Sewer and drainage survey contractors have to film culverts and large pipes that hold standing water, soft silt and rubble in a single run. Wheeled crawlers bog down there and boats ground. Our firm sells inspection equipment to these contractors from a catalogue, and they ask for a screw-driven amphibious robot with a camera that can be aimed. It must crawl, float, work fully submerged, and come back when its line is pulled.

The contractor's reel supplies isolated 110 V DC over two cores, with an earth core and a data pair. The tether ends in a plug for an M20 x 1.5 bulkhead socket with four poles and earth. The operator also wants fixed views ahead and astern, dimmable lights, and room for a sonar. Water is foul and gritty, and rags and rope are common. Crews repair machines between jobs, so one failed drive must not mean opening everything.

We have milling, turning, sheet-metal, welding, assembly and tank-test shops. Regular suppliers offer castings, mouldings, extrusions, printed parts, gears, rubber, composites, coatings and circuit boards.

| Need | Target or limit |
|---|---|
| Volume | 100 a year |
| Build cost | €9,000 at most |
| Smallest pipe | 600 mm bore |
| Transit case, inside | 850 x 600 x 400 mm |
| Mass, without tether or payload | 15 kg |
| Payload | 2 kg, also afloat |
| Water | IP68, 10 m deep (1 bar) |
| Speed | 0.5 m/s |
| Tether drag, 200 m out | 150 N |
| Lifting point | 540 N up; 200 N astern |
| Recovery line | 540 N astern |
| Supply at the robot | 110 V DC, 1,000 W |
| Air temperature, out of water | up to 50 °C |
| Main camera | level to overhead, all round, no limit on turns; 30°/s |

**Design reasoning**

**What pipe, silt and water ask**

At the target mass the loaded robot weighs 17 kg, so it must displace more than 17 litres. Ten metres of water press with 0.1 N/mm² on every wall. Tether drag is 150 N. With two screws that is 75 N each, and at a lead of 200 mm it takes 75 x 0.2 / 2π = 2.4 N m per screw before friction. Blade friction in silt is unknown, so the drive needs a large reserve.

**Two screws that are also the floats**

One screw would roll the robot over. Four short ones would double the motors and rotating seals. Two screws of opposite hand cancel each other's roll, and a speed difference steers.

Buoyancy could come from a fixed hull. Seventeen litres between the screws means a box of about 700 x 150 x 162 mm, which fills the gap between the blades and ploughs the silt. So the screw cores do the floating. Each is 147 mm across and 660 mm long with tapered ends, and the pair displaces about 21.5 litres. A 120 mm core would give only (120/147)² x 21.5 = 14.3 litres.

The blades reach 185 mm and the track is 340 mm, so the robot is 525 mm wide. In a 600 mm pipe the drum axes then lie 119 mm below the pipe's centre. The lifting hoop ends 153 mm above it, leaving 147 mm to the crown.

**A motor that stands still inside a turning drum**

Motors in the hull would need a chain or belt out to each drum, in reach of rags. Inside the drum nothing of the drive is exposed, and the motor cable needs no slip ring.

A 200 W motor at 5,000 rpm gives 0.38 N m. Through a 19:1 gearhead at 92% that is 6.7 N m at about 260 rpm, with 13.4 N m at peak. The rated torque pulls the required 75 N even if the screw is only 36% efficient.

Motor and gearhead lie in an aluminium carrier of 56 mm, in a tube of 57 mm bore. The 0.5 mm air gap is kept small because the motor's heat crosses it. This tube and a second one, bonded and screwed to a disc between them, take the bending from hub to hub: half of a 19 kg robot at mid-span gives 14.5 N m, or 3 MPa.

The arms flex, so the drive must not be held rigidly at both ends. Its nose runs in a 6806 bearing. Its tail rocks on a narrow land, where two screw heads take the reaction of 13.4 / (2 x 0.027) = 250 N each. An Oldham coupling leaves the gearhead shaft only torque. The shaft's 4 x 4 x 22 key carries 2,230 N on about 18 x 1.85 mm, or 67 MPa, so the hub on it is steel.

Each drum turns on two 6004 bearings. The rear one locates and the front one floats.

**Bladed shells at a hundred a year**

No mould opens straight off a helical blade, and the cost aim leaves no money for complex tooling at this volume. The shells are sintered in PA12, two halves to a drum, with 3 mm walls and the blades in one piece with them. Sintered bores are too rough and inexact for O-rings, so the seal bores are turned and the pores sealed.

Screws clamping nylon would lose their preload. Each shell screw therefore pulls a 10 mm steel bush down on a metal insert in the middle ring, and the bush carries thrust and torque in shear.

**Keeping the water out**

Plain lip seals are not made for a full bar. Each hub has two pressure-type 25 x 35 x 7 seals on a hardened sleeve. An M5 port in the front spindle lets the motor room be vacuum-tested.

The hull is milled from 6061 in a few boxes. At this volume that avoids casting patterns and porous seal faces. A 4 mm chassis plate lies between the body above and the belly box below, and O-ring cord seals the joints. The widest thin panel is the 3 mm head floor. Taken as a long clamped strip of 127 mm, it sees 0.1 x 127² / (2 x 3²) = 90 MPa.

**Arms between thrust and chassis**

Each drum hangs from an aluminium arm that rises inboard at 40° and is bolted to two lugs. All thrust enters at the rear. The weakest section is where the cable leaves the arm. At peak torque a frictionless screw would push 421 N, on a lever of 125 mm. An arm 15 mm wide would keep a section modulus of only about 310 mm³ there: 170 MPa in plain bending. The section is lopsided and also carries the torque, which would bring it to an estimated 220 MPa, close to the yield of about 240 MPa. The recovery line's 540 N on one stuck drum would bring 270 MPa. So the arm is 19 mm wide there, with about 520 mm³. That leaves an estimated 125 MPa at peak torque and 145 MPa under the recovery line, which a load test has to confirm. Between the lugs the chassis shares the load, so the arm thins to 4 mm there and saves about 120 g.

**Looking round without winding up a cable**

The camera pans on two bearings with a slip ring, so turns are unlimited. A geared stepper drives a 17-tooth pinion round a fixed 40-tooth gear and gives 0.11 N m at 35°/s. The light yoke needs a few thousandths of a newton metre to accelerate. Tilt is direct, 0 to 180° at 40°/s. Even 10 mm of imbalance on 0.15 kg asks 0.015 N m of the 0.05 available. The dome is fixed, so it needs only static seals.

At level the lens has to see over the dome's collar. With the tilt axis at the height of the rim, the lower half of the lens would be hidden. The lowest ray starts 11.5 mm below the axis. In a picture 60° wide and 36° high it falls another 25 x tan 18° = 8.1 mm before it passes the rim, 19.6 mm in all. So the dome has a 26 mm skirt, and the axis stands 20.5 mm above the rim. The hoop ends 12 mm above the dome, to guard it.

Six LEDs of 2 W stand round the nose in two dimmable strings. Fixed cameras look ahead and astern.

**Power, boards and cables**

The tether plugs into an M20 x 1.5 socket with four poles and earth, as asked. A bought 1,000 W converter makes 48 V from it. It is clamped to the chassis plate, its heat sink. The motor drivers lie in the belly box on heat pads, nearest the water. Each motor has one 6 mm cable, potted in the hollow rear spindle and laid in a covered groove in the arm. An acetal cone with a rope guard covers its exit.

**Assembly and service**

Hull boxes and lugs go on the chassis plate first. Each drum is built round its drive on the bench, leak-tested, fitted to its arm, and bolted on with six screws. Head, gimbal, converter, boards and covers follow. To change a side, the crew pulls one plug and removes those six screws; the hull stays shut. The foremost screw lies just under the head's edge and needs a ball-ended key.

**Check against the brief**

The changes named below are not yet in the model that follows; ballast, lugs and the heat in diode and motors hold up its release.

- Volume: met; no piece of our own needs a mould or die.
- Build cost: not costed; parts and labour have yet to be priced against the €9,000. Sintered shells, milled hull parts and bought motors, converter and dome serve it.
- Pipe: met, 525 mm wide in 600 mm.
- Transit case: met, 768 x 525 x 365 mm in 850 x 600 x 400 mm.
- Mass: missed. The estimate is about 17 kg; sealed drives inside both drums cost the weight. Ballast for submerged runs brings it past 21.5 kg by at least the hull's lift. The buyer is asked whether that will do; lighter drives would cost torque reserve.
- Payload afloat: lift met on paper, 21.5 litres for about 19.2 kg, though the reserve of 1.12 is thin. Trim is to be tested, as the payload hangs from the arms' front ends.
- Sonar: both nose arms have a seat and holes for a cradle. The cradle itself and a socket for the sonar's cable are still to be drawn.
- Depth: to be tested, above all the collapse of the nylon shells. How far the blades stiffen the 3 mm wall, and how far creep weakens it, must be calculated first.
- Grit, rags and rope: to be tested at the lip seals. Only the rear gap between drum and arm has a rope guard; the nose cone needs one too.
- Working submerged: missed. The drums alone lift 21.5 - 17 = 4.5 kg too much. Removable ballast must outweigh this and the hull's lift; its mass, and the hoop's load with it, have to be worked out.
- Speed: 0.65 m/s with a quarter of slip (260/60 x 0.2 x 0.75); slip to be tested.
- Tether drag: missed on smooth, hard pipe, dry or submerged, and afloat; to be tested in silt. In a wide pipe 150 N from 17 x 9.81 = 167 N of weight asks a friction of 0.9, which wet nylon does not give. Afloat, the blades sweep 0.02 m² and drive water astern at no more than 260/60 x 0.2 = 0.87 m/s, which gives about 1,000 x 0.02 x 0.87² = 15 N. Submerged, even a friction of 0.9 would ask 150 / (0.9 x 9.81) = 17 kg of ballast beyond what sinks the robot. The buyer is asked whether shorter runs will do there.
- Lifting: met on paper. The 10 mm hoop sees at most 170 MPa at its crown under 540 N, and about 185 MPa at its cross holes under 200 N astern.
- Recovery: met on paper if both drums share the pull, with about 100 MPa in the plate at the towing eye and 75 MPa in the arms; the bought M6 eye bolt's rating for a sideways pull is still to be checked. Missed if one drum alone is stuck: its arm holds on paper, but the rear lug's screws do not. 540 N on a lever of 130 mm puts about 540 x 130 / 25 = 2,800 N on each of the outer two, 25 mm apart, and a stainless M4 yields in shear at about 0.58 x 450 x 8.8 = 2,300 N. The two screws between lug and chassis plate, 24 mm apart, see about 540 x 110 / 24 = 2,500 N. The lugs must be longer, with their screws further apart; the length has to be worked out, as the front lugs lie close under the head.
- Supply: met at rated torque, about 480 W (48 V x 10 A). With both drums at peak torque the 48 V rail needs about 912 W (48 V x 19 A), lamps and cameras included; the converter's own loss brings that close to the limit, so the peak is to be tested and the drivers' current limit set to keep it under 1,000 W.
- Hot air: to be tested. One diode on the power board is expected to run close to its limit. Each drive also loses about 48 x 4.6 - 6.7 x 27.5 = 37 W, most of it inside a closed nylon drum. The temperatures of diode and motors have to be worked out before release.
- Camera: speed and turning met; level view partly missed. The lens sees over the dome's collar at level, but looking aft, the lifting hoop crosses the picture. The fixed cameras cover level ahead and astern. The buyer is asked whether the hoop may stay in view. The lower part of a level picture passes through the dome's skirt; its sharpness is to be tested.

Other trade-offs: worn blades mean a new shell half. The motor rooms have no moisture sensor, so a small leak shows only in a vacuum test; how often crews must repeat it is still to be settled. The motor cable bends to about 16 mm radius, tighter than the 30 mm usual for a screened cable, even one that never moves. This stays open: the cable's maker must allow it, or the exit needs a wider bend or a thinner cable. The fixture that holds a bladed shell for turning has yet to be proved.

design.py (build123d, millimetres) builds the pieces and their assembly, and ends with product, the parts list, where each made piece names the folder of its shop programs. Its other words: bodies: what moves as one, the first standing still; joins: how the copies of a body hold; joints: a tree, each at 0 in the pose drawn; stops: copies that meet at the end of a range; couples: gears, screws, belts and cables; order: each copy with the way it comes from, and how far; show: about six seconds of the product at work; planet: wheels on a carrier; yearly: how many are made in a year; spec: the ratings, loads, sizes and flows of such a product; drives: what moves each axis; tools: tool points with their payload; unit: two parts of one bought reducer or screw; harnesses: wires and cables with their ends, holds and runs, cut to length. Part 1 of 4:

FILE: design.py
"""Screw-drive amphibious CCTV sewer robot. The nose points to -y; the robot's right side is -x."""
from functools import cache
from math import acos, asin, cos, degrees, pi, radians, sin, sqrt, tan

from build123d import *


# ---------------------------------------------------------------- standards
PITCH = {2: 0.4, 2.5: 0.45, 3: 0.5, 4: 0.7, 5: 0.8, 6: 1}
CLEARANCE = {2: 2.4, 2.5: 2.9, 3: 3.4, 4: 4.5, 5: 5.5, 6: 6.6}
CAP_HEAD = {2: 3.8, 2.5: 4.5, 3: 5.5, 4: 7, 5: 8.5, 6: 10}  # ISO 4762
CAP_KEY = {2: 1.5, 2.5: 2, 3: 2.5, 4: 3, 5: 4, 6: 5}
FLAT_KEY = {2.5: 1.5, 3: 2, 4: 2.5}  # ISO 7380 and ISO 10642
CROSS_HEAD, CROSS_SINK = 5.5, 6.3  # ISO 7046 M3 and its ISO 15065 countersink
M3_DEPTH = 5  # of a screw in aluminium
STANDOFF_D, STANDOFF_H, PCB = 4.2, 6, 1.6
CORD, CORD_GROOVE, CORD_DEPTH, CORD_LAND = 1.5, 2, 1.15, 1.3  # face seals
NIP_GAP, NIP_R, NIP_PITCH = 1.4, 1.5, 40  # pairs of nips hold the cord in its groove while the hull is closed
DOWEL_HOLE, DOWEL_SLIP, DOWEL_DEPTH = 2.97, 3.1, 4.5  # ISO 2338 3 x 8

# ---------------------------------------------------------------- drums: z runs outward from a drum's middle
TRACK, BLADE_R, CORE_R, BAND_R = 340, 92.5, 73.5, 80.5
DRUM_END, END_R, TAPER_START, BAND_FLAT, BAND_END = 330, 46, 225, 26, 72
LEAD, BLADE_TIP, BLADE_FLANK, BLADE_BLEND, BLADE_STEP = 200, 2.4, 0.075, 3, 10
BLADE_STARTS, CREST_FROM, BLADE_RUN_OUT = (0, 180), 210, 5
FRONT_CRESTS = (92.3, 91.9, 91.2, 90.3, 89.1, 87.4, 85, 81.8, 77.6, 72.4, 65, 55.5)  # crest radius at each step along the taper
REAR_CRESTS = (92, 91.2, 90, 88.2, 85.8, 82.8, 79.2, 75, 70, 64.5, 58.5)
TAPER_R = ((DRUM_END - TAPER_START) ** 2 + (CORE_R - END_R) ** 2) / (2 * (CORE_R - END_R))
SHELL_WALL, SOCKET_R, NECK_R, NECK_START = 3, 74.8, 27.8, 313
SOCKET_MOUTH_R, SOCKET_MOUTH_L, SOCKET_RAMP_END = 75.8, 15, 18  # wider than the O-ring stands, so that it passes the screw holes untouched
SOCKET_BORE = [(SOCKET_MOUTH_R + 0.5, 0), (SOCKET_MOUTH_R, 1.4), (SOCKET_MOUTH_R, SOCKET_MOUTH_L),
               (SOCKET_R, SOCKET_RAMP_END), (SOCKET_R, 45)]  # both seal bores are turned, with 20 degree lead-ins
NECK_BORE = [(NECK_R + 0.9, NECK_START), (NECK_R, NECK_START + 2.5), (NECK_R, DRUM_END)]
SHELL_SCREW_Z, SHELL_SCREW_R, FRONT_SCREW_ANGLE, REAR_SCREW_ANGLE = 9, 76.8, -32, -58
SHEAR_D, SHEAR_SEAT_R = 10, 68.5
SHEAR_FOOT, SHEAR_TOP = SHEAR_SEAT_R - SHELL_SCREW_R, BAND_R - 0.2 - SHELL_SCREW_R
SHEAR_OUTSIDE = [(SHEAR_D / 2 - 0.55, SHEAR_FOOT), (SHEAR_D / 2 - 0.05, SHEAR_FOOT + 0.8), (SHEAR_D / 2 - 0.05, SHEAR_TOP)]
SHEAR_INSIDE = [(2.15, SHEAR_FOOT), (2.15, 0), (4, 0), (4, SHEAR_TOP)]
PLUG_Z, PLUG_ANGLE, PLUG_SINK = 314, -77, 1.2
DRUM_POSE = {-1: 17, 1: 28}  # where the front shell screws stand, from the top toward -x

# The sealed inner drum and its drive
# The motor lies in its carrier with thermal paste; 0.5 mm of air parts the carrier from the turning tube, whose hubs stand in the water.
TUBE_D, TUBE_BORE, TUBE_END, TUBE_SCREW_DEPTH, TUBE_SCREW_INSET = 60.3, 57, 309, 4.75, 4.5
MOUTH_R, MOUTH_L = 28.95, 9  # wider than the O-ring stands, so that it passes the screw holes untouched
TUBE_MOUTH = [(MOUTH_R + 0.4, 0), (MOUTH_R, 1.1), (MOUTH_R, MOUTH_L), (TUBE_BORE / 2, MOUTH_L + 1.7)]  # radius and depth; a 15 degree ramp to the bore
SPIGOT_R, SPIGOT_L, LAND_R, ROOT_R, SPIGOT_GROOVE = MOUTH_R - 0.04, 17, TUBE_BORE / 2 - 0.1, 26.9, (12, 14.7)
SPIGOT = [(SPIGOT_R, 0), (SPIGOT_R, MOUTH_L - 0.5), (LAND_R, MOUTH_L), (LAND_R, SPIGOT_GROOVE[0]), (ROOT_R, SPIGOT_GROOVE[0]),
          (ROOT_R, SPIGOT_GROOVE[1]), (LAND_R, SPIGOT_GROOVE[1]), (LAND_R, SPIGOT_L - 1), (LAND_R - 0.6, SPIGOT_L)]
BEARING_Z, SEAL_Z, FLOAT = 302, (315, 322), 1
DISC_COLLAR_R, DISC_COLLAR, DISC_WEB, DISC_END = 32.2, (15, 23), (-5.5, 3.5), 39.5  # both tubes stop on the collar, which pilots the middle ring
BOND_R, BOND_MOUTH = TUBE_BORE / 2 - 0.05, [(TUBE_BORE / 2 + 0.4, 0), (TUBE_BORE / 2, 1.1)]  # bonded and screwed to the disc, the tubes are one beam
DISC_FLANGE_R, DISC_FLANGE_Z, DISC_SCREW_Z, DISC_SCREW_DEPTH, RING_SCREW_R = 43, 20, 32, 4.3, 38
RING_R, RING_LAND_R, RING_HALF, RING_SEAL_Z, RING_HUB_R = 74.55, SOCKET_MOUTH_R - 0.2, 28, 22, 44
RING_RIM_R, RING_WEB, RING_HOLE_D, RING_BOSS, RING_RECESS_R, INSERT_D, INSERT_L = 70, 3, 18, (30, 15), 50, 5, 8
RING_EDGE = [(RING_LAND_R, SOCKET_MOUTH_L), (RING_R, SOCKET_RAMP_END), (RING_R, RING_SEAL_Z - 2), (72.5, RING_SEAL_Z - 2), (72.5, RING_SEAL_Z + 2),
             (RING_R, RING_SEAL_Z + 2), (RING_R, RING_HALF - 2), (RING_R - 1, RING_HALF)]
RING_OUTSIDE = [*((r, -z) for r, z in reversed(RING_EDGE)), *RING_EDGE]
RING_INSIDE = [(RING_RECESS_R, -RING_HALF), (RING_RECESS_R, -RING_WEB / 2), (DISC_COLLAR_R + 0.1, -RING_WEB / 2), (DISC_COLLAR_R + 0.1, DISC_FLANGE_Z - 0.8),
               (DISC_COLLAR_R + 0.9, DISC_FLANGE_Z), (RING_RECESS_R, DISC_FLANGE_Z), (RING_RECESS_R, RING_HALF)]
# The drive floats in the drum: its nose runs in a 6806 bearing in the drive disc, and its tail rocks on the spindle flange as the arm bends.
# Two screw heads are the pivots and take the reaction, 250 N each at the peak. An Oldham coupling leaves the gearhead's shaft only torque.
CARRIER_D, CARRIER_BORE, CARRIER_FROM, CARRIER_TO, CARRIER_SCREW_Z, FLANGE_R = 56, 52.1, 43, 290, 47.5, 26.02
PIVOT_Z, PIVOT_SEAT_R, PIVOT_HOLE, PIVOT_SCREW_L, CROWN_R = 283.5, 23.8, 7.2, 8, 25.6
NOSE_BEARING_Z, NOSE_BEARING_W, NOSE_JOURNAL_R, NOSE_VENT_Z, NOSE_VENT_D = 28.5, 7, 14.987, 38, 3  # 30 f6
TONGUE_W, TONGUE_H, TONGUE_PLAY, TONGUE_LEAD_IN, SLIDER_R, SLIDER_WEB, SLIDER_GAP, DISC_SLOT_L = 10, 9, 0.06, 0.8, 19, 7, 0.5, 46
SLIDER_FRONT = DISC_WEB[1] + SLIDER_GAP
SLIDER_REAR = SLIDER_FRONT + SLIDER_WEB + TONGUE_H
SLIDER = [(SLIDER_R - 1, SLIDER_FRONT - TONGUE_H), (SLIDER_R, SLIDER_FRONT - TONGUE_H + 1), (SLIDER_R, SLIDER_REAR)]
CARRIER_WINDOW, CARRIER_WINDOW_Z = (42, 28), 247  # two of them let fingers reach the motor's plugs
GEARHEAD_Z, GEARHEAD_L, MOTOR_L, ENCODER_L, MOTOR_D, GEARHEAD_PCD, SHAFT_L, RATIO = 52, 65, 95, 14, 52, 40, 28, 19
REAR_END, FRONT_END, SPINDLE_FLATS, SPINDLE_SCREW_DEPTH, NUT_Z = 352, 347, 17, 8, 271
WIRE_BORE, WIRE_BORE_END, WIRE_WINDOW, WIRE_WINDOW_Z, WIRE_WINDOW_DEPTH = 8, 328, (20, 7), 333, 16.5
CABLE_D, SPINDLE_TIP, WELL_D, WELL_L, DAM_L = 6, 268, 10, 8, 6  # the cable is potted on the bench, in a well at the spindle's tip
JOURNAL_R, HUB_BORE_R = 9.993, 20.99  # 20 g6 and 42 N7: the outer ring turns, so it is the tight one
HUB_OUTSIDE = [*((r, TUBE_END - depth) for r, depth in reversed(SPIGOT)), (TUBE_D / 2, TUBE_END), (TUBE_D / 2, 311.5),
               (27.6, 311.5), (27.6, 319), (25.5, 319), (25.5, 323), (27.6, 323), (27.6, 330), (27, 331)]
HUB_INSIDE = [(21.6, 292), (HUB_BORE_R, 293), (HUB_BORE_R, 300.15), (22.25, 300.15), (22.25, BEARING_Z), (HUB_BORE_R, BEARING_Z),  # 6004, DIN 472
              (HUB_BORE_R, 314), (18, 314), (17.5, 315), (17.5, 329), (13, 329), (13, 331)]  # two 25 x 35 x 7 lip seals behind a labyrinth lip
SLEEVE_SEAL_Z = 319  # an O-ring seals each sleeve to its spindle
SLEEVE_GROOVE = [(JOURNAL_R, SLEEVE_SEAL_Z - 1), (8.85, SLEEVE_SEAL_Z - 1), (8.85, SLEEVE_SEAL_Z + 1), (JOURNAL_R, SLEEVE_SEAL_Z + 1)]
REAR_SPINDLE = [(7, SPINDLE_TIP), (8, SPINDLE_TIP + 1), (8, 277), (6.8, 277), (6.8, 280), (9.5, 280), (JOURNAL_R, 281), *SLEEVE_GROOVE,  # M16 x 1.5
                (JOURNAL_R, 332), (13.5, 332), (14, 332.5), (14, REAR_END - 0.5), (13.5, REAR_END)]
FRONT_SPINDLE = [(9.5, 297), (JOURNAL_R, 298), (JOURNAL_R, 299.7), (9.5, 299.7), (9.5, 301), (JOURNAL_R, 301), *SLEEVE_GROOVE, (JOURNAL_R, 333),
                 (13.5, 333), (14, 333.5), (14, FRONT_END - 0.5), (13.5, FRONT_END)]  # the front bearing floats between its DIN 471 circlip and the sleeve
LEAK_PORT_R, LEAK_PORT_Z, LEAK_PORT_FACE, LEAK_PLUG_L = 13, 337.5, 10, 4  # an M5 port in the front spindle's head, to leak-test the motor room
AIRWAY_D, AIRWAY_L, AIRWAY_ANGLE = 4.2, 39.5, 9.5
SLEEVE_OUTSIDE = [(11.2, 314), (12.35, 316.4), (12.5, 317.3), (12.5, 332)]  # the lips' lead-in to DIN 3760
SLEEVE_INSIDE = [(10.02, 314), (10.02, 330.5), (10.57, 332)]
SPINDLE_FLANGE_OUTSIDE = [(CROWN_R - 0.5, 279), (CROWN_R, 279.5), (CROWN_R, 286.5), (FLANGE_R, 287.5), (FLANGE_R, 289), (CROWN_R, CARRIER_TO),
                          (13, CARRIER_TO), (13, BEARING_Z)]
SPINDLE_FLANGE_INSIDE = [(8.2, 279), (8.2, 285.5), (10.02, 285.5), (10.02, 301.5), (10.52, BEARING_Z)]
GEAR_FLANGE_OUTSIDE = [(NOSE_JOURNAL_R - 0.8, NOSE_BEARING_Z - 1), (NOSE_JOURNAL_R, NOSE_BEARING_Z), (NOSE_JOURNAL_R, 41), (27.8, 41), (27.8, CARRIER_FROM),
                       (FLANGE_R, CARRIER_FROM), (FLANGE_R, 51), (FLANGE_R - 0.5, GEARHEAD_Z)]
GEAR_FLANGE_INSIDE = [(12.5, NOSE_BEARING_Z - 1), (12.5, 48.5), (16.02, 48.5), (16.02, 51.7), (16.32, GEARHEAD_Z)]  # 32 mm gearhead pilot
DISC_OUTSIDE = [(BOND_R - 0.6, DISC_WEB[0]), (BOND_R, DISC_WEB[0] + 1), (BOND_R, DISC_COLLAR[0]), (DISC_COLLAR_R - 0.5, DISC_COLLAR[0]),
                (DISC_COLLAR_R, DISC_COLLAR[0] + 0.5), (DISC_COLLAR_R, DISC_FLANGE_Z), (DISC_FLANGE_R, DISC_FLANGE_Z), (DISC_FLANGE_R, DISC_COLLAR[1]),
                (BOND_R, DISC_COLLAR[1]), (BOND_R, DISC_END - 1), (BOND_R - 0.6, DISC_END)]
DISC_CLIP_Z = NOSE_BEARING_Z + NOSE_BEARING_W
DISC_INSIDE = [(0, DISC_WEB[0]), (0, DISC_WEB[1]), (SLIDER_R + 0.75, DISC_WEB[1]), (SLIDER_R + 0.75, NOSE_BEARING_Z), (HUB_BORE_R, NOSE_BEARING_Z),
               (HUB_BORE_R, DISC_CLIP_Z), (22.25, DISC_CLIP_Z), (22.25, DISC_CLIP_Z + 1.85), (HUB_BORE_R, DISC_CLIP_Z + 1.85),  # 6806, DIN 472
               (HUB_BORE_R, DISC_END - 0.6), (21.3, DISC_END)]
DRIVE_HUB_R, DRIVE_HUB_HEAD, DRIVE_HUB_SEAT, DRIVE_HUB_END, DRIVE_WASHER_D, DRIVE_WASHER_T = 14.5, 26.5, 23.5, 48, 16, 1.5
DOG_TIP = SLIDER_REAR + SLIDER_GAP - TONGUE_H
DRIVE_HUB_OUTSIDE = [(DRIVE_HUB_R - 0.8, DOG_TIP), (DRIVE_HUB_R, DOG_TIP + 0.8), (DRIVE_HUB_R, DRIVE_HUB_HEAD),
                     (11, DRIVE_HUB_HEAD), (11, DRIVE_HUB_END - 0.5), (10.5, DRIVE_HUB_END)]
DRIVE_HUB_INSIDE = [(DRIVE_WASHER_D / 2 + 0.25, DOG_TIP), (DRIVE_WASHER_D / 2 + 0.25, DRIVE_HUB_SEAT), (6.01, DRIVE_HUB_SEAT),
                    (6.01, DRIVE_HUB_END - 0.8), (6.81, DRIVE_HUB_END)]
KEY_W, KEY_L, KEYWAY_TO = 4, 22, 7.8  # DIN 6885 for a 12 mm shaft; the steel hub bears 67 MPa at the peak torque
RADIAL_DEPTH, CONE_PILOT, CONE_RECESS, GUARD_R, GUARD_Z = 6.4, 28.2, (11.5, 6.5), 34, 333
PORT_BORE, PORT_WEB, PORT_PLAY, PORT_BOSS_R, PORT_BUSH_FLATS, PORT_BUSH_L = 13.8, 4.8, 0.2, 12.5, 16, 6
PISTON_R, PLUG_GROOVE = PORT_BORE / 2 - 0.05, (-4, -1.3)
PLUG = [(5.3, -11), (6, -10.3), (6, -6.4), (5.3, -6.4), (5.3, -PORT_WEB), (PISTON_R, -PORT_WEB), (PISTON_R, PLUG_GROOVE[0]), (5.3, PLUG_GROOVE[0]),  # M12 x 1
        (5.3, PLUG_GROOVE[1]), (PISTON_R, PLUG_GROOVE[1]), (PISTON_R, 0), (8.5, 0), (8.5, 1.7), (8, 2.2)]
PLUG_FLATS, PLUG_SLOT_W, PLUG_SLOT_Z, PLUG_SLOT_ANGLE = 16, 1.8, 1.2, 50

# ---------------------------------------------------------------- arms: x runs from the drum's axis to the chassis
ARM_LEAN, ARM_W, ARM_IN, ARM_OUT, ARM_WEB, LEG_Z, ARM_EDGE_R, ARM_SEAM = 40, 20, 120, 135, 131, 342, 1, 0.5
NOSE_FOOT, TAIL_FOOT, CONE_GRIP = -12, -15, 11
NOSE_LEG, TAIL_LEG, CONE_SCREW_Y, CONE_BORE, CONE_TIP = 11, 16, 7, 7.5, 384
LAP_X, LAP_FROM, LAP_TO, LAP_SCREW_Z, LAP_SCREW_Y = 127, 192, 218, (198, 213), 4.7
CRADLE_HOLE_X, CRADLE_CROSS_HOLE = 78, (129, 233)
LUG_Y, LUG_L, LUG_T, LUG_TIP, LUG_SCREW_DEPTH = (-83.5, 161.5), 42, 5.5, 121.5, 10.5
LUG_SCREWS = [(131, -12.5), (127.5, 0), (131, 12.5)]
TAIL_IN = 116  # the arm is wider where the cable leaves it
TAIL_OUTER, TAIL_INNER = [(ARM_OUT, 280), (92, LEG_Z + TAIL_LEG)], [(72, LEG_Z), (TAIL_IN, 258)]
GROOVE_W, GROOVE_DEPTH, GROOVE_X, GROOVE_MOUTH = 7, 13.5, 129.5, (204, 228)
GROOVE_LINE = [(12, 337), (32, 350), (88, 350), (GROOVE_X, 274.5), (GROOVE_X, 220)]
WIRE_COVER_T, WIRE_COVER_X, WIRE_COVER_Z, WIRE_COVER_SCREWS = 1.5, 30, 226, [(113, 283), (86, 331), (123.3, 233)]
CONE_ARCS = [((END_R, LEG_Z), (37, 357.5), (25.2, 371.3)), ((25.2, 371.3), (13.6, 380.4), (0, CONE_TIP))]

# ---------------------------------------------------------------- chassis and body
DECK, PLATE_T, PLATE_HALF, PLATE_FRONT, PLATE_REAR, TAIL_HALF, TAIL_END, EYE_Y = 192, 4, 77, -112, 184, 16, 256, 244
BRACKET_IN, BRACKET_STEP, BRACKET_DROP, BRACKET_SCREW_X, BRACKET_SCREW_Y = 54.5, 67, 14, 60.5, 12
BRACKET_GAP = 0.4  # under the deck, so that the body seats on the plate even where its stock is thin
HATCH = (52, 70, 11)  # width, length, middle
HALF, WALL, BOSS_R, CORNER_R = 40, 4.5, 7, 5.5
INNER = HALF - WALL
BODY_FRONT, BODY_REAR, BODY_H, FLARE_FROM, FLARE_TO, FLARE_HALF, FLARE_H = -38, 163, 52, 109, 155, 74, 41
COVER_HALF, COVER_T, COVER_SKIN, COVER_EDGE_R, REAR_T = 55, 9, 2.5, 1, 9
COVER_RECESS, COVER_RECESS_Y, COVER_RECESS_DEPTH = (50, 34), -11, 0.6
COVER_LIP, COVER_LIP_T = 1.5, 1.7  # locates the cover in the body's opening
COVER_SEAT, REAR_SEAT = COVER_T - 3.3, REAR_T - 4.3
COVER_KINK = FLARE_FROM + (FLARE_TO - FLARE_FROM) * (COVER_HALF - HALF) / (FLARE_HALF - HALF)
BODY_BOSSES = [(INNER, -33.5), (INNER, 35), (INNER, 107), (COVER_HALF - WALL, BODY_REAR - WALL)]
SEAM_Z, SEAM_W, SEAM_SAW, SEAM_PATH = 10, 1, 32, [(57, 106.4), (89.2, 150), (89.2, 170)]
BELLY_FRONT, BELLY_REAR, BELLY_H, BELLY_FLOOR, BELLY_SINK = -110, 180, 34, 2.5, 2.4
BELLY_PLUG_X, BELLY_PLUG_DROP = -13.5, 17
MOTOR_PORT_X, MOTOR_PORT_DROP, ELBOW_Z, ELBOW_L = 18, 15, 28, 24
BELLY_DOWELS, BODY_DOWELS, REAR_DOWELS = [(0, BELLY_FRONT + 3.5), (0, BELLY_REAR - 3.5)], [(61, 158)], [(62, 22)]
BELLY_BOSSES = [(INNER, BELLY_FRONT + WALL), (INNER, BELLY_REAR - WALL), *BODY_BOSSES[:3]]
DRIVER_X, DRIVER_SIZE, DRIVER_Y, DRIVER_HOLES, DRIVER_LIFT = 14.5, (26, 232), 21, (-111, -14, 29, 111), 5.5
DRIVER_PAD, DRIVER_PAD_Y = (12, 58), -38
PORT, PORT_Z, PORT_SEAL, PORT_SCREWS, DOWEL_X = (24, 20), 26, (50, 33), (38, 20), 33
REAR_WINDOW, REAR_WINDOW_Z, REAR_SCREWS, SOCKET_Z, REAR_PORT_X = (76, 32), 29, (124, 22), 32, 27
EARTH, EARTH_WASHER_T, RING_LUG_T = (-14, 19), 0.7, 0.8
TRAY_T, TRAY_HALF, TRAY_FROM, TRAY_TO, TRAY_SCREWS, LEDGE_R = 1.5, 27, -26, 152, [(28, 0)], 11
TRAY_SLOT, CONVERTER, CONVERTER_Y, CONVERTER_SCREWS, CONVERTER_PAD_T = (44, 16, 35), (56, 117, 16), 99, (48, 90), 0.2  # a full-brick converter
TRAY_Z = CONVERTER_PAD_T + CONVERTER[2]  # four screws clamp the tray and the converter to the chassis plate
CONTROLLER, CONTROLLER_Y, POWER, POWER_Y, MODEM, MODEM_Y, BOARD_MARGIN = (48, 50), 1, (48, 64), 76, (46, 28), 125, 3.5
HOOD_Y, HOOD_Z, HOOD_FLANGE, HOOD_SCREWS, HOOD_H, HOOD_TOP, HOOD_W = 84, 30.5, (42, 32, 4), (34, 25), 16, 9, 22
HOOD_SEAT_D, HOOD_ROOM, HOOD_VENT = 5.6, (13, 10), Pos(0, 4.5, HOOD_H)
HOOP_R, HOOP_D, HOOP_Y, HOOP_LEG, FOOT_H, FOOT_LIP = 62, 10, -39, 105.5, 16, 3
FOOT_W, FOOT_L, FOOT_BORE, FOOT_SCREW_X, FOOT_SCREW_Y = 12.5, 26, 10.3, -5.5, 9

# ---------------------------------------------------------------- head: about the pan axis, z from its underside
PAN_Y, FLOOR_T, HEAD_H, ROOF_T, ROOF_HOLE_R = -118, 3, 53, 3, 50.3
HEAD_Z = FLOOR_T + 0.5  # the floor clears the chassis plate, so that only the dowels set the head's height
COVER_REBATE = HEAD_Z + HEAD_H - BODY_H + 0.2
HEAD_REAR, EAR_Y, EAR_X, EAR_CHAMFER, EAR_BEVEL = BODY_FRONT - PAN_Y, -42, 125.5, (19, 11), 0.8
FACET = [(35.5, -81), (68.5, -48)]
HEAD_PLAN = [*FACET, (68.5, EAR_Y), (EAR_X, EAR_Y), (EAR_X, -33), (HALF, HEAD_REAR)]
HEAD_ROOM = [(37, -56.5), (74.5, -19), (100.5, -19), (100.5, -7.7), (41, 71)]
FLOOR_PLAN = [(50, -65), (75, -40), (106.5, -40), (106.5, -8), (HALF, HEAD_REAR - 0.3)]
NICHE_HALF, NICHE_Y, NICHE_H = 33, -65, 50.5
LAMP_X, BEZEL_R, BEZEL_T, BEZEL_SCREW_R, LENS_R, LENS_T, LAMP_BORE_R, LAMP_DEPTH = 100, 24, 5, 19.5, 16.5, 2.5, 13.5, 17
BEZEL_OUTSIDE, BEZEL_INSIDE = [(BEZEL_R - 0.5, -BEZEL_T), (BEZEL_R - 0.1, -4.6), (BEZEL_R - 0.1, 0)], [(13.3, -BEZEL_T), (13.3, -4.4), (18.3, 0)]
LED_SCREW_R, LED_WIRE_X, LED_WIRE_D, LAMP_GROMMET_L, TWIN_GROMMET_L = 9, 8, 7, 7, 4
TWIN_PITCH, TWIN_W, TWIN_T, TWIN_ANGLE, TWIN_EYE, TWIN_EYE_SINK, TWIN_JACK = 14.4, 33.6, 3, 120, 13, 15.5, (-6.8, 13.2)
TWIN_SCREWS = [(19.7, 0), (-19.7, 0), (0, 12.7), (0, -12.7)]
TWIN_LENS_W, TWIN_LENS_T, TWIN_BORE_W, TWIN_DEPTH = 19, 2, 13, 13.5
GASKET_T, GASKET_GAP, LENS_LAND = 1, 0.8, 1  # a rubber gasket presses each glass on the land inside its O-ring's groove
LENS_SEAT, TWIN_LENS_SEAT = BEZEL_T + GASKET_GAP + LENS_T, TWIN_T + GASKET_GAP + TWIN_LENS_T
LAMP_STEPS = [(BEZEL_R, BEZEL_T), (LENS_R, LENS_SEAT), (LAMP_BORE_R, LAMP_DEPTH)]
TWIN_STEPS = [(TWIN_W, TWIN_T), (TWIN_LENS_W, TWIN_LENS_SEAT), (TWIN_BORE_W, TWIN_DEPTH)]
POD, POD_Z, POD_SCREWS, POD_BLOCK, POD_BOSS, POD_NOSE, POD_FLANGE = 46, 23.5, 38, 25, 39, 46, 3
POD_BOSS_R, POD_FACE, POD_RING_R, WINDOW_R, WINDOW_T, POD_SEAL_R = 22, 31, 13.5, 9, 3, 19.75
CAMERA_SCREW_X = 13
COLLAR_R, COLLAR_FLANGE, COLLAR_H, COLLAR_SCREW_R, COLLAR_SEAL_R, DOME_SEAT, NOTCH_X = 77.5, 7, 35, 73.8, 66, 27, -63.5
COLLAR_SEAT, COLLAR_GROOVE_W, COLLAR_GROOVE_DEPTH = COLLAR_FLANGE - 2.7, 2.7, 1.5
COLLAR_OUTSIDE = [(COLLAR_R, 0), (COLLAR_R, 6.4), (76.9, COLLAR_FLANGE), (69.5, COLLAR_FLANGE), (65.1, 34), (64.1, COLLAR_H)]
COLLAR_INSIDE = [(63, 0), (62.5, 0.5), (62.5, 15), (60.5, 29), (53.9, 29), (53.9, 30.5), (51.5, 30.5), (51.5, COLLAR_H)]
DOME_R, DOME_T, DOME_CENTRE, DOME_FLANGE_R = 51, 2, 26, 56
CORNER_BOSS = COLLAR_SCREW_R * sin(pi / 4)
HEAD_BOSSES = [(23.5, -59), (84, 11), (CORNER_BOSS, CORNER_BOSS)]
EAR_SCREWS = [(81, -36), (66, -43)]  # their heads stand under the floor's front edge
FLOOR_SCREWS = [(0, 76.4), *((s * x, y) for s in (-1, 1) for x, y in (*HEAD_BOSSES, (CORNER_BOSS, -CORNER_BOSS), (98, -27)))]

# ---------------------------------------------------------------- gimbal: z from the basket's floor
BASKET_Z, BASKET_R, BASKET_WALL, BASKET_FLOOR, BASKET_SCREW_R = 15, 50, 2.5, 4, 58.3
BASKET_TOP, BASKET_BORE, BASKET_WINDOW = HEAD_H - BASKET_Z, BASKET_R - BASKET_WALL, (22, 52)
BASKET_OUTSIDE = [(BASKET_R - 1, -BASKET_FLOOR), (BASKET_R, 1 - BASKET_FLOOR), (BASKET_R, BASKET_TOP), (62, BASKET_TOP), (62, BASKET_TOP + 3),
                  (54.5, BASKET_TOP + 3), (54.5, BASKET_TOP + DOME_SEAT)]
BASKET_INSIDE = [(12.3, -BASKET_FLOOR), (12.3, 0), (BASKET_BORE, 0), (BASKET_BORE, BASKET_TOP + 3), (50.5, BASKET_TOP + 6), (50.5, BASKET_TOP + DOME_SEAT)]
MODULE, GEAR_TEETH, PINION_TEETH, BACKLASH, GEAR_H, GEAR_SCREW_R, GEAR_SCREW_DEPTH, PINION_H = 1, 40, 17, 0.1, 11.5, 16, 4.5, 5
GEAR_INSIDE = [(13.4, 0), (12.995, 0.6), (12.995, 10), (11.8, 10), (11.8, GEAR_H)]  # two 6803 bearings, 26 M7
PINION_Y = -MODULE * (GEAR_TEETH + PINION_TEETH) / 2
PLATFORM_R, PLATFORM_Z, PLATFORM_T = 45, 16, 3
PLATFORM_OUTSIDE = [(8.1, -3), (8.49, -2.3), (8.49, -1.1), (8.1, -1.1), (8.1, 0), (8.49, 0), (8.49, 10), (9.8, 10), (9.8, 13),
                    (PLATFORM_R, 13), (PLATFORM_R, PLATFORM_Z)]
PLATFORM_INSIDE = [(6.9, -3), (6.5, -2.6), (6.5, PLATFORM_Z)]
STEPPER_D, STEPPER_L, STEPPER_OFFSET, STEPPER_EARS, STEPPER_SHAFT, STEPPER_PILOT, PINION_SLOT = 20, 17, 6.5, 12.5, 8, 8, (5.05, 3.05)
TILT_Z, BALL_R, BALL_WALL, BALL_HALF, EYE_R, EYE_RING_R = 93.5, 44.5, 2, 19.5, 15, 18.3  # the lens sees over the collar at level
CHEEK_X, CHEEK_SCREWS, TILT_MOTOR_X, TILT_BEARING_X = 20.3, [(27, -12), (27, 12)], 22.5, 20.8
ZOOM_HALF, ZOOM_SCREW_Y = 14, 12
TRUNNION_OUTSIDE = [(17, ZOOM_HALF), (17, 17.5), (37.3, 17.5), (37.7, 17.9), (37.7, BALL_HALF), (6.3, BALL_HALF), (6.3, TILT_BEARING_X),
                    (5.003, TILT_BEARING_X), (5.003, 25.8), (4.7, 26.3)]  # 6800 bearing, 10 k5
TRUNNION_BORE, TILT_SEAT, TILT_SLOT = 7, (19.03, 5), (2.92, 5.05)
TRUNNION_INSIDE = [(4.2, ZOOM_HALF), (TRUNNION_BORE / 2, ZOOM_HALF + 1.2), (TRUNNION_BORE / 2, 25.1), (4.2, TRUNNION_OUTSIDE[-1][1])]  # flared for the lead
TILT_RANGE, STOP_R, STOP_D, STOP_L = (0, 180), 32, 4, 3.5
STOP_ANGLE = degrees(2 * asin(STOP_D / 2 / STOP_R))
GIMBAL_BOARD_Y, GIMBAL_BOARD_HOLES, MAGNET_Z, MAGNET_HOLE, TIE_Z = 17, [(-33, 22), (33, 22)], 24.5, 5.92, 30
PAN_POSE, TILT_POSE = -9, 14

UP, DOWN = (Align.CENTER, Align.CENTER, Align.MIN), (Align.CENTER, Align.CENTER, Align.MAX)
CUT = Mode.SUBTRACT
SIDES = (-1, 1)


# ---------------------------------------------------------------- places, sketches and holes that several pieces share
def face_at(origin, normal, x_dir=None):
    return Plane(origin=origin, x_dir=x_dir, z_dir=normal).location


def radial(r, z, count=4, start=0):
    return [Rot(0, 0, start + k * 360 / count) * Pos(r, 0, z) * Rot(0, 90, 0) for k in range(count)]


def polar(r, z, count, start=0):
    return [Rot(0, 0, start + k * 360 / count) * Pos(r, 0, z) for k in range(count)]


def corners(size, z=0, y=0):
    return [Pos(i * size[0] / 2, y + j * size[1] / 2, z) for i in SIDES for j in SIDES]


def both_sides(points, z=0):
    return [Pos(s * x, y, z) for x, y in points for s in SIDES]


def on(frames, places):
    return [frame * place for frame in frames for place in places]


def under(places):
    return on(places, [Rot(180, 0, 0)])


def lifted(places, z):
    return on(places, [Pos(0, 0, z)])


def board_holes(size, z=0, y=0):
    return corners([v - 2 * BOARD_MARGIN for v in size], z, y)


def outline(points, rounds=()):
    """A polygon; rounds lists (corner, radius)."""
    with BuildSketch() as sketch:
        with BuildLine():
            Polyline(*points, close=True)
        make_face()
        for corner, radius in rounds:
            fillet(sketch.vertices().sort_by_distance((*corner, 0))[0], radius)
    return sketch.sketch


def symmetric(points, rounds=()):
    return outline([*points, *((-x, y) for x, y in reversed(points))], [((s * x, y), r) for (x, y), r in rounds for s in SIDES])


def half_room(points, bosses):
    """The +x half of a milled pocket that winds round its screw bosses."""
    with BuildSketch() as sketch:
        add(outline([(0, points[0][1]), *points, (0, points[-1][1])]))
        for centre, radius in bosses:
            with Locations(centre):
                Circle(radius, mode=CUT)
        fillet([v for v in sketch.vertices() if v.X > 1], CORNER_R)
    return sketch.sketch


def room(points, bosses, other_side=None):
    return half_room(points, bosses) + half_room(other_side or points, bosses).mirror(Plane.YZ)


def grown(sketch, by):
    return Face(sketch.face().outer_wire().offset_2d(by))


def seal_groove(opening):
    way = grown(opening, CORD_LAND + CORD_GROOVE / 2).outer_wire()
    count = round(way.length / NIP_PITCH)
    stations = [(way @ t, (way % t).cross(Vector(0, 0, 1))) for t in ((k + 0.5) / count for k in range(count))]
    with BuildSketch() as sketch:
        add(grown(opening, CORD_LAND + CORD_GROOVE) - grown(opening, CORD_LAND))
        with Locations(*[point + across * s * (NIP_GAP / 2 + NIP_R) for point, across in stations for s in SIDES]):
            Circle(NIP_R, mode=CUT)
    return sketch.sketch


def window(size):
    with BuildSketch() as sketch:
        RectangleRounded(*size, CORNER_R)
    return sketch.sketch


def hexagon(across_flats, z=0):
    with BuildSketch(Plane.XY.offset(z)) as sketch:
        RegularPolygon(across_flats / 2, 6, major_radius=False)
    return sketch.sketch


def section(outside, inside=None):
    """The half section of a turned piece, from (radius, z) lists."""
    return Plane.XZ * outline([*outside, *reversed(inside or [(0, outside[0][1]), (0, outside[-1][1])])])


def ring(bore, outside, z0, z1):
    return section([(outside / 2, z0), (outside / 2, z1)], [(bore / 2, z0), (bore / 2, z1)])


def sink(place, sketch, depth):
    extrude(place * sketch, depth, dir=-Plane(place).z_dir, mode=CUT)


def drilled(places, d, depth):
    with Locations(*places):
        Cylinder(d / 2, depth, align=DOWN, mode=CUT)


def tapped(places, d, screw_depth):
    """A blind thread that runs 1.5 pitches past the screw, in a hole that runs as far past the tap."""
    run_out = 1.5 * PITCH[d] + 0.05
    drilled(places, d, screw_depth + run_out)
    drilled(places, d - PITCH[d], screw_depth + 2 * run_out)


def counterbored(seats, d, depth, above):
    drilled(seats, CLEARANCE[d], depth)
    drilled(lifted(seats, above), CAP_HEAD[d] + 0.5, above)


def countersunk(places, d, depth, head=None):
    head = head or 2.24 * d
    drilled(places, CLEARANCE[d], depth)
    with Locations(*places):
        Cone(d / 2, head / 2, (head - d) / 2, align=DOWN, mode=CUT)


def gear_outline(teeth):
    """Involute teeth of 20 degrees, one of them on +x."""
    pitch = MODULE * teeth / 2
    base, root, tip = pitch * cos(radians(20)), pitch - 1.25 * MODULE, pitch + MODULE
    start = max(base, root)

    def flank(r, k, side):
        roll = acos(base / max(r, base))
        half = (pi * MODULE / 2 - BACKLASH) / (2 * pitch) + tan(radians(20)) - radians(20) - tan(roll) + roll
        return r * cos(2 * pi * k / teeth + side * half), r * sin(2 * pi * k / teeth + side * half)

    with BuildSketch() as sketch:
        with BuildLine():
            for k in range(teeth):
                for side in SIDES:
                    ThreePointArc(*(flank(r, k, side) for r in (start, (start + tip) / 2, tip)))
                    if start > root:
                        Line(flank(root, k, side), flank(start, k, side))
                Line(flank(tip, k, -1), flank(tip, k, 1))
                Line(flank(root, k, 1), flank(root, k + 1, -1))
        make_face()
    return sketch.sketch


# ---------------------------------------------------------------- drums
def core_radius(z):
    if z > TAPER_START:
        return CORE_R - TAPER_R + sqrt(TAPER_R ** 2 - (z - TAPER_START) ** 2)
    t = min(max((z - BAND_FLAT) / (BAND_END - BAND_FLAT), 0), 1)
    return BAND_R + (CORE_R - BAND_R) * t * t * (3 - 2 * t)


def blade_section(z, crest):
    """A tapered flight, blended into the core at both sides."""
    def flank(r, side):
        return r, z + side * (BLADE_TIP / 2 + BLADE_FLANK * (BLADE_R - r))

    roots = [flank(core_radius(z), side)[1] for side in SIDES]
    blend = min(BLADE_BLEND, 0.5 * (crest - core_radius(roots[0])))
    knees = [flank(core_radius(root) + 0.7 * blend, side) for root, side in zip(roots, SIDES)]
    feet = [(core_radius(root + 0.7 * side * blend) - 0.1 * blend, root + 0.7 * side * blend) for root, side in zip(roots, SIDES)]
    (_, back), (_, front) = (flank(crest, side) for side in SIDES)
    with BuildSketch(Plane.XZ) as sketch:
        with BuildLine():
            Polyline(knees[0], (crest, back), (crest - 0.3 * (front - back - BLADE_TIP), front), knees[1])
            for foot, knee, side in zip(feet, knees, SIDES):
                RadiusArc(foot, knee, -side * blend)
            Polyline(feet[0], (core_radius(z) - 0.6 - 0.5 * blend, z), feet[1])
        make_face()
    return sketch.sketch


def blade_sections(start, front):
    crests = [BLADE_R] * (CREST_FROM // BLADE_STEP + 2) + list(FRONT_CRESTS if front else REAR_CRESTS)
    stations = [((k - 2) * BLADE_STEP, crest) for k, crest in enumerate(crests)]
    end = stations[-1][0] + BLADE_RUN_OUT
    sections = [(z, blade_section(z, crest)) for z, crest in stations] + [(end, Pos(-2, 0) * blade_section(end, core_radius(end) + 3))]
    return [Rot(0, 0, start + 360 * z / LEAD) * shape for z, shape in sections]


def plug_seat(hand):
    slope = degrees(asin((PLUG_Z - TAPER_START) / TAPER_R))
    return Rot(0, 0, hand * PLUG_ANGLE) * Pos(core_radius(PLUG_Z), 0, PLUG_Z) * Rot(0, 90 - slope, 0) * Pos(0, 0, -PLUG_SINK)


BUSH_SEAT = Pos(0, 0, -PORT_WEB) * Rot(0, 0, 30)


def bladed_half(front):
    """Half a float with a right-hand, two-start blade."""
    inner, wall_end, bulge = CORE_R - SHELL_WALL, DRUM_END - 4, 270
    with BuildPart() as shell:
        with BuildSketch(Plane.XZ):
            with BuildLine():
                Polyline((inner, BAND_END), *reversed(SOCKET_BORE), (SOCKET_BORE[0][0], -30), (BAND_R, -30), (BAND_R, BAND_FLAT))
                Spline((BAND_R, BAND_FLAT), (CORE_R, BAND_END), tangents=((0, 1), (0, 1)))
                Line((CORE_R, BAND_END), (CORE_R, TAPER_START))
                ThreePointArc((CORE_R, TAPER_START), (core_radius(bulge), bulge), (END_R, DRUM_END))
                Polyline((END_R, DRUM_END), *reversed(NECK_BORE), (NECK_R + 4, NECK_START),
                         (NECK_R + 4, wall_end), (core_radius(wall_end) - SHELL_WALL, wall_end))
                ThreePointArc((core_radius(wall_end) - SHELL_WALL, wall_end), (core_radius(bulge) - SHELL_WALL, bulge), (inner, TAPER_START))
                Line((inner, TAPER_START), (inner, BAND_END))
            make_face()
        revolve(axis=Axis.Z)
        for start in BLADE_STARTS:
            loft(blade_sections(start, front))
        split(bisect_by=Plane.XY)
    return shell.part


def shell_holes(front, hand=1):
    return radial(BAND_R, SHELL_SCREW_Z, 2, hand * (FRONT_SCREW_ANGLE if front else REAR_SCREW_ANGLE))


@cache
def shell_half(front):
    with BuildPart() as shell:
        add(bladed_half(front))
        drilled(lifted(shell_holes(front), 1), SHEAR_D, 8)
        if front:
            seat = plug_seat(1)
            with Locations(seat * Pos(0, 0, -0.5)):
                Cylinder(PORT_BOSS_R, PORT_WEB + PORT_BUSH_L - 1.5, align=DOWN)
            drilled(lifted([seat], 3), 17.6, 3 + PORT_PLAY)
            drilled([seat], PORT_BORE, PORT_WEB)
            with Locations(seat * Pos(0, 0, -PORT_PLAY)):
                Cone(PORT_BORE / 2, PORT_BORE / 2 + 0.5, 1.2, align=DOWN, mode=CUT)
            sink(seat * BUSH_SEAT, hexagon(PORT_BUSH_FLATS + 0.3), PORT_BUSH_L)
    return shell.part


def other_hand(part):
    with BuildPart() as twin:
        mirror(part, about=Plane.XZ)
    return twin.part


def make_right_front_shell():
    return shell_half(True)


def make_right_rear_shell():
    return shell_half(False)


def make_left_front_shell():
    return other_hand(shell_half(True))


def make_left_rear_shell():
    return other_hand(shell_half(False))


SHEAR_SEATS = radial(SHEAR_SEAT_R, -SHELL_SCREW_Z, 2) + radial(SHEAR_SEAT_R, SHELL_SCREW_Z, 2, 90)
RING_SCREWS, RING_HOLES = polar(RING_SCREW_R, DISC_COLLAR[1], 4, 45), polar((RING_HUB_R + RING_RIM_R) / 2, RING_WEB / 2, 8, 22.5)
HUB_INSERTS = lifted(RING_SCREWS, DISC_FLANGE_Z - DISC_COLLAR[1])


def ring_pocket(side):
    """It winds round the bosses of the two shear bushes on its side of the web."""
    with BuildSketch(Plane.XY.offset(side * RING_WEB / 2)) as pocket:
        Circle(RING_RIM_R)
        with PolarLocations(RING_RIM_R, 2, 45 + 45 * side):
            SlotOverall(*RING_BOSS, mode=CUT)
        fillet([v for v in pocket.vertices() if min(abs(v.X), abs(v.Y)) > 1 and Vector(v).length > RING_RIM_R - 1], CORNER_R)
        Circle(RING_HUB_R, mode=CUT)
    return pocket.sketch


def make_middle_ring():
    with BuildPart() as part:
        revolve(section(RING_OUTSIDE, RING_INSIDE), Axis.Z)
        for side in SIDES:
            extrude(ring_pocket(side), RING_HALF, dir=(0, 0, side), mode=CUT)
        drilled(RING_HOLES, RING_HOLE_D, RING_WEB)
        drilled(lifted(SHEAR_SEATS, 10), SHEAR_D, 10)
        drilled(SHEAR_SEATS + HUB_INSERTS, INSERT_D, INSERT_L + 1)
    return part.part


def make_shear_bush():
    """Stands through the shell's wall into the middle ring. Its screw draws it down on the insert, so no plastic is clamped."""
    with BuildPart() as part:
        revolve(section(SHEAR_OUTSIDE, SHEAR_INSIDE), Axis.Z)
    return part.part


HUB_HOLES, HUB_THREADS = (radial(r, TUBE_END - TUBE_SCREW_INSET, 6) for r in (TUBE_D / 2, SPIGOT_R))
JOINT_HOLES, JOINT_THREADS = (radial(r, DISC_COLLAR[0] - TUBE_SCREW_INSET, 6) for r in (TUBE_D / 2, BOND_R))
DISC_HOLES, DISC_THREADS = (radial(r, DISC_SCREW_Z, 6) for r in (TUBE_D / 2, BOND_R))
INNER_TUBE_HOLES, MOTOR_TUBE_HOLES = JOINT_HOLES + on([Rot(180, 0, 0)], HUB_HOLES), HUB_HOLES + DISC_HOLES
CARRIER_HOLES, GEAR_FLANGE_THREADS = (radial(r, CARRIER_SCREW_Z) for r in (CARRIER_D / 2, FLANGE_R))

PIVOT_HOLES, PIVOT_SEATS = (radial(r, PIVOT_Z, 2, 90) for r in (CARRIER_D / 2, PIVOT_SEAT_R))
CARRIER_WINDOWS, NOSE_VENT = radial(CARRIER_D / 2, CARRIER_WINDOW_Z, 2), radial(NOSE_JOURNAL_R, NOSE_VENT_Z, 1)
GEARHEAD_SCREWS = under(polar(GEARHEAD_PCD / 2, GEARHEAD_Z - 5.7, 4, 45))


def tube_bore(front, front_mouth, rear, rear_mouth):
    return [*((r, front + depth) for r, depth in front_mouth), *((r, rear - depth) for r, depth in reversed(rear_mouth))]


INNER_TUBE_BORE = tube_bore(-TUBE_END, TUBE_MOUTH, DISC_COLLAR[0], BOND_MOUTH)
MOTOR_TUBE_BORE = tube_bore(DISC_COLLAR[1], BOND_MOUTH, TUBE_END, TUBE_MOUTH)


def tube(bore, holes):
    with BuildPart() as part:
        revolve(section([(TUBE_D / 2, bore[0][1]), (TUBE_D / 2, bore[-1][1])], bore), Axis.Z)
        drilled(holes, CLEARANCE[3], 3)
    return part.part


def make_inner_tube():
    return tube(INNER_TUBE_BORE, INNER_TUBE_HOLES)


def make_motor_tube():
    return tube(MOTOR_TUBE_BORE, MOTOR_TUBE_HOLES)


def make_end_hub():
    with BuildPart() as part:
        revolve(section(HUB_OUTSIDE, HUB_INSIDE), Axis.Z)
        tapped(HUB_THREADS, 3, TUBE_SCREW_DEPTH)
    return part.part


def disc_slot():
    with BuildSketch(Plane.XY.offset(DISC_WEB[0])) as sketch:
        RectangleRounded(DISC_SLOT_L, TONGUE_W, 3.2)
    return sketch.sketch


def make_drive_disc():
    """Joins the two tubes, carries the middle ring and the drive's nose, and takes the slider's tongue in its web."""
    with BuildPart() as part:
        revolve(section(DISC_OUTSIDE, DISC_INSIDE), Axis.Z)
        extrude(disc_slot(), TONGUE_H + SLIDER_GAP, mode=CUT)
        drilled(RING_SCREWS, CLEARANCE[4], DISC_COLLAR[1] - DISC_FLANGE_Z)
        tapped(JOINT_THREADS + DISC_THREADS, 3, DISC_SCREW_DEPTH)
    return part.part


def beside_tongue(tip, angle):
    """What is cut away to leave a tongue across a round piece's end; at angle 0 the tongue runs along x."""
    with BuildSketch(Plane.XY.offset(tip)) as sketch:
        Circle(SLIDER_R + 1)
        Rectangle(3 * SLIDER_R, TONGUE_W - TONGUE_PLAY, rotation=angle, mode=CUT)
    return sketch.sketch


def make_coupling_slider():
    """The Oldham coupling's middle piece; its flanks bear 15 MPa at the peak torque."""
    half = TONGUE_W / 2
    slot = symmetric([(half, SLIDER_REAR - TONGUE_H), (half, SLIDER_REAR - TONGUE_LEAD_IN), (half + TONGUE_LEAD_IN, SLIDER_REAR)])
    with BuildPart() as part:
        revolve(section(SLIDER), Axis.Z)
        extrude(beside_tongue(SLIDER[0][1], 0), TONGUE_H, mode=CUT)
        extrude(Plane.XZ * slot, SLIDER_R + 1, both=True, mode=CUT)
    return part.part


def make_drive_hub():
    with BuildPart() as part:
        revolve(section(DRIVE_HUB_OUTSIDE, DRIVE_HUB_INSIDE), Axis.Z)
        with Locations((KEYWAY_TO / 2, 0, DRIVE_HUB_SEAT)):
            Box(KEYWAY_TO, KEY_W, DRIVE_HUB_END - DRIVE_HUB_SEAT, align=UP, mode=CUT)
        extrude(beside_tongue(DOG_TIP, 90), TONGUE_H, mode=CUT)
    return part.part


def make_motor_carrier():
    with BuildPart() as part:
        revolve(ring(CARRIER_BORE, CARRIER_D, CARRIER_FROM, CARRIER_TO), Axis.Z)
        countersunk(CARRIER_HOLES, 3, 3, CROSS_SINK)
        drilled(PIVOT_HOLES, PIVOT_HOLE, 3)
        for place in CARRIER_WINDOWS:
            sink(place, window(CARRIER_WINDOW), 8)
    return part.part


def make_gearhead_flange():
    with BuildPart() as part:
        revolve(section(GEAR_FLANGE_OUTSIDE, GEAR_FLANGE_INSIDE), Axis.Z)
        counterbored(GEARHEAD_SCREWS, 5, 6, 6)
        tapped(GEAR_FLANGE_THREADS, 3, RADIAL_DEPTH)
        drilled(NOSE_VENT, NOSE_VENT_D, 4)  # lets the test air past the bearing
    return part.part


def make_spindle_flange():
    with BuildPart() as part:
        revolve(section(SPINDLE_FLANGE_OUTSIDE, SPINDLE_FLANGE_INSIDE), Axis.Z)
        with BuildSketch(Plane.XY.offset(NUT_Z + 8)):
            RectangleRounded(SPINDLE_FLATS + 0.04, 21, 3.5)
        extrude(amount=7, mode=CUT)
        drilled(lifted(PIVOT_SEATS, 3), PIVOT_HOLE, 3)
        tapped(PIVOT_SEATS, 4, PIVOT_SCREW_L)
    return part.part


def flats(z0, z1):
    with Locations(*[(s * (SPINDLE_FLATS / 2 + 4.98), 0, z0) for s in SIDES]):
        Box(10, 30, z1 - z0, align=UP, mode=CUT)


def cone_screws(z):
    return [Pos(0, s * CONE_SCREW_Y, z) for s in SIDES]


LEAK_PORT = radial(LEAK_PORT_R, LEAK_PORT_Z, 1, 90)
AIRWAY = [Pos(0, 0, FRONT_SPINDLE[0][1]) * Rot(180 - AIRWAY_ANGLE, 0, 0)]


def make_front_spindle():
    with BuildPart() as part:
        revolve(section(FRONT_SPINDLE), Axis.Z)
        flats(LEG_Z - 0.5, FRONT_END)
        tapped([Pos(0, 0, FRONT_END)], 6, SPINDLE_SCREW_DEPTH)
        drilled(lifted(LEAK_PORT, 2), LEAK_PORT_FACE, 2)
        tapped(LEAK_PORT, 5, LEAK_PLUG_L)
        drilled(lifted(AIRWAY, 1), AIRWAY_D, AIRWAY_L + 1)
    return part.part


WIRE_EXIT = radial(REAR_SPINDLE[-2][0], WIRE_WINDOW_Z, 1)[0]


def wire_window():
    with BuildSketch() as sketch:
        SlotOverall(*WIRE_WINDOW)
    return sketch.sketch


def make_rear_spindle():
    with BuildPart() as part:
        revolve(section(REAR_SPINDLE), Axis.Z)
        drilled([Pos(0, 0, WIRE_BORE_END)], WIRE_BORE, 80)
        drilled(under([Pos(0, 0, SPINDLE_TIP)]), WELL_D, WELL_L)
        with Locations((0, 0, WIRE_BORE_END)):
            Cone(WIRE_BORE / 2, 0, 0.3 * WIRE_BORE, align=UP, mode=CUT)
        flats(LEG_Z - 0.5, REAR_END)
        flats(NUT_Z + 8, NUT_Z + 16)
        sink(WIRE_EXIT, wire_window(), WIRE_WINDOW_DEPTH)
        tapped([Pos(0, 0, REAR_END)], 6, SPINDLE_SCREW_DEPTH)
    return part.part


def make_seal_sleeve():
    with BuildPart() as part:
        revolve(section(SLEEVE_OUTSIDE, SLEEVE_INSIDE), Axis.Z)
    return part.part


def make_test_plug():
    """Seals as a piston in the shell, and tightens with its shoulder on the bush, so the nylon bears no preload."""
    with BuildPart() as part:
        revolve(section(PLUG), Axis.Z)
        with Locations(*[(0, s * (PLUG_FLATS / 2 + 2), 0) for s in SIDES]):
            Box(20, 4, 3, align=UP, mode=CUT)
        with Locations(Pos(0, 0, PLUG_SLOT_Z) * Rot(0, 0, PLUG_SLOT_ANGLE)):
            Box(20, PLUG_SLOT_W, 2, align=UP, mode=CUT)
    return part.part


def make_port_bush():
    """Lies behind the shell's wall, in a pocket that keeps it from turning"""
    return nut(12, PORT_BUSH_FLATS, PORT_BUSH_L)  # M12 x 1


def cone_slot():
    with BuildSketch() as sketch:
        with Locations((20, 0)):
            RectangleRounded(80, ARM_W + 0.4, CORNER_R)
    return sketch.sketch


def cone(leg, spindle_end, guard=False):
    with BuildPart() as part:
        with BuildSketch(Plane.XZ):
            with BuildLine():
                for arc in CONE_ARCS:
                    ThreePointArc(*arc)
                Polyline((0, CONE_TIP), (0, LEG_Z), (END_R, LEG_Z))
            make_face()
        revolve(axis=Axis.Z)
        if guard:  # a rope guard across the gap to the hub keeps rags off the motor cable
            revolve(section([(GUARD_R, GUARD_Z), (GUARD_R, LEG_Z)]), Axis.Z)
        extrude(cone_slot(), LEG_Z + leg, mode=CUT)
        drilled([Pos(0, 0, spindle_end + 0.3)], CONE_PILOT, 2 * leg)  # pilots on the spindle's head
        drilled(under([Pos(0, 0, LEG_Z + leg)]), *CONE_RECESS)
        drilled(cone_screws(CONE_TIP), CONE_BORE, CONE_TIP - LEG_Z - leg - CONE_GRIP)
        drilled(cone_screws(CONE_TIP), CLEARANCE[3], CONE_TIP - LEG_Z)
    return part.part


def make_nose_cone():
    return cone(NOSE_LEG, FRONT_END)


def make_tail_cone():
    return cone(TAIL_LEG, REAR_END, guard=True)


# ---------------------------------------------------------------- arms
def arm_side(points, y):
    return [face_at((x, y, z), (0, y, 0)) for x, z in points]


def lap_screws(x, way):
    return [face_at((x, s * LAP_SCREW_Y, way * z), (1, 0, 0)) for z in LAP_SCREW_Z for s in SIDES]


def spindle_slot(end):
    """Takes the spindle's flats; its corners are relieved for the cutter."""
    with BuildSketch() as sketch:
        with Locations((0, LEG_Z)):
            Rectangle(SPINDLE_FLATS + 0.04, 2 * (end - LEG_Z))
        with Locations(*[(s * (SPINDLE_FLATS / 2 - 1.68), end) for s in SIDES]):
            Circle(1.7)
    return sketch.sketch


def foot_holes(leg):
    drilled([Pos(0, 0, LEG_Z + leg)], CLEARANCE[6], leg)
    drilled(cone_screws(LEG_Z + leg), 3, leg)


TAIL_ROUNDS = [(TAIL_OUTER[0], 20), (TAIL_OUTER[1], 6), (TAIL_INNER[0], 12), (TAIL_INNER[1], 30)]
ARM_LOWER = Plane.XZ.offset(-ARM_W / 2)


def wire_groove():
    with BuildSketch(ARM_LOWER) as sketch:
        with BuildLine() as way:
            FilletPolyline(*GROOVE_LINE, radius=28)
        SlotArc(way.wire(), GROOVE_W)
        with Locations((GROOVE_LINE[1][0], LEG_Z + 4)):
            Rectangle(11, 12, align=Align.MAX)  # blunts the groove's mouth
        with Locations((GROOVE_X - GROOVE_W / 2, GROOVE_MOUTH[0])):
            RectangleRounded(20, GROOVE_MOUTH[1] - GROOVE_MOUTH[0], GROOVE_W / 2, align=Align.MIN)  # opens toward the motor socket
    return sketch.sketch


def arm_blank(shape, spindle_end):
    with BuildPart() as arm:
        extrude(shape, ARM_W / 2, both=True)
        fillet(arm.edges().filter_by(Axis.Y, reverse=True), ARM_EDGE_R)
        extrude(Plane.XZ * spindle_slot(spindle_end), ARM_W, both=True, mode=CUT)
    return arm.part


def spine_outline():
    step = [(TAIL_IN, 202), (ARM_IN, 196)]
    web = [(ARM_IN, 140), (ARM_WEB, 131), (ARM_WEB, -62), (ARM_IN, -71)]
    points = [(LAP_X, -LAP_FROM), (LAP_X, -LAP_TO), (ARM_OUT, -LAP_TO), *TAIL_OUTER, (TAIL_FOOT, LEG_Z + TAIL_LEG), (TAIL_FOOT, LEG_Z),
              *TAIL_INNER, *step, *web, (ARM_IN, -LAP_FROM)]
    return Plane.XZ * outline(points, [*TAIL_ROUNDS, *((p, 8) for p in step), (web[1], 8), (web[2], 8), ((LAP_X, -LAP_FROM), 1.6)])
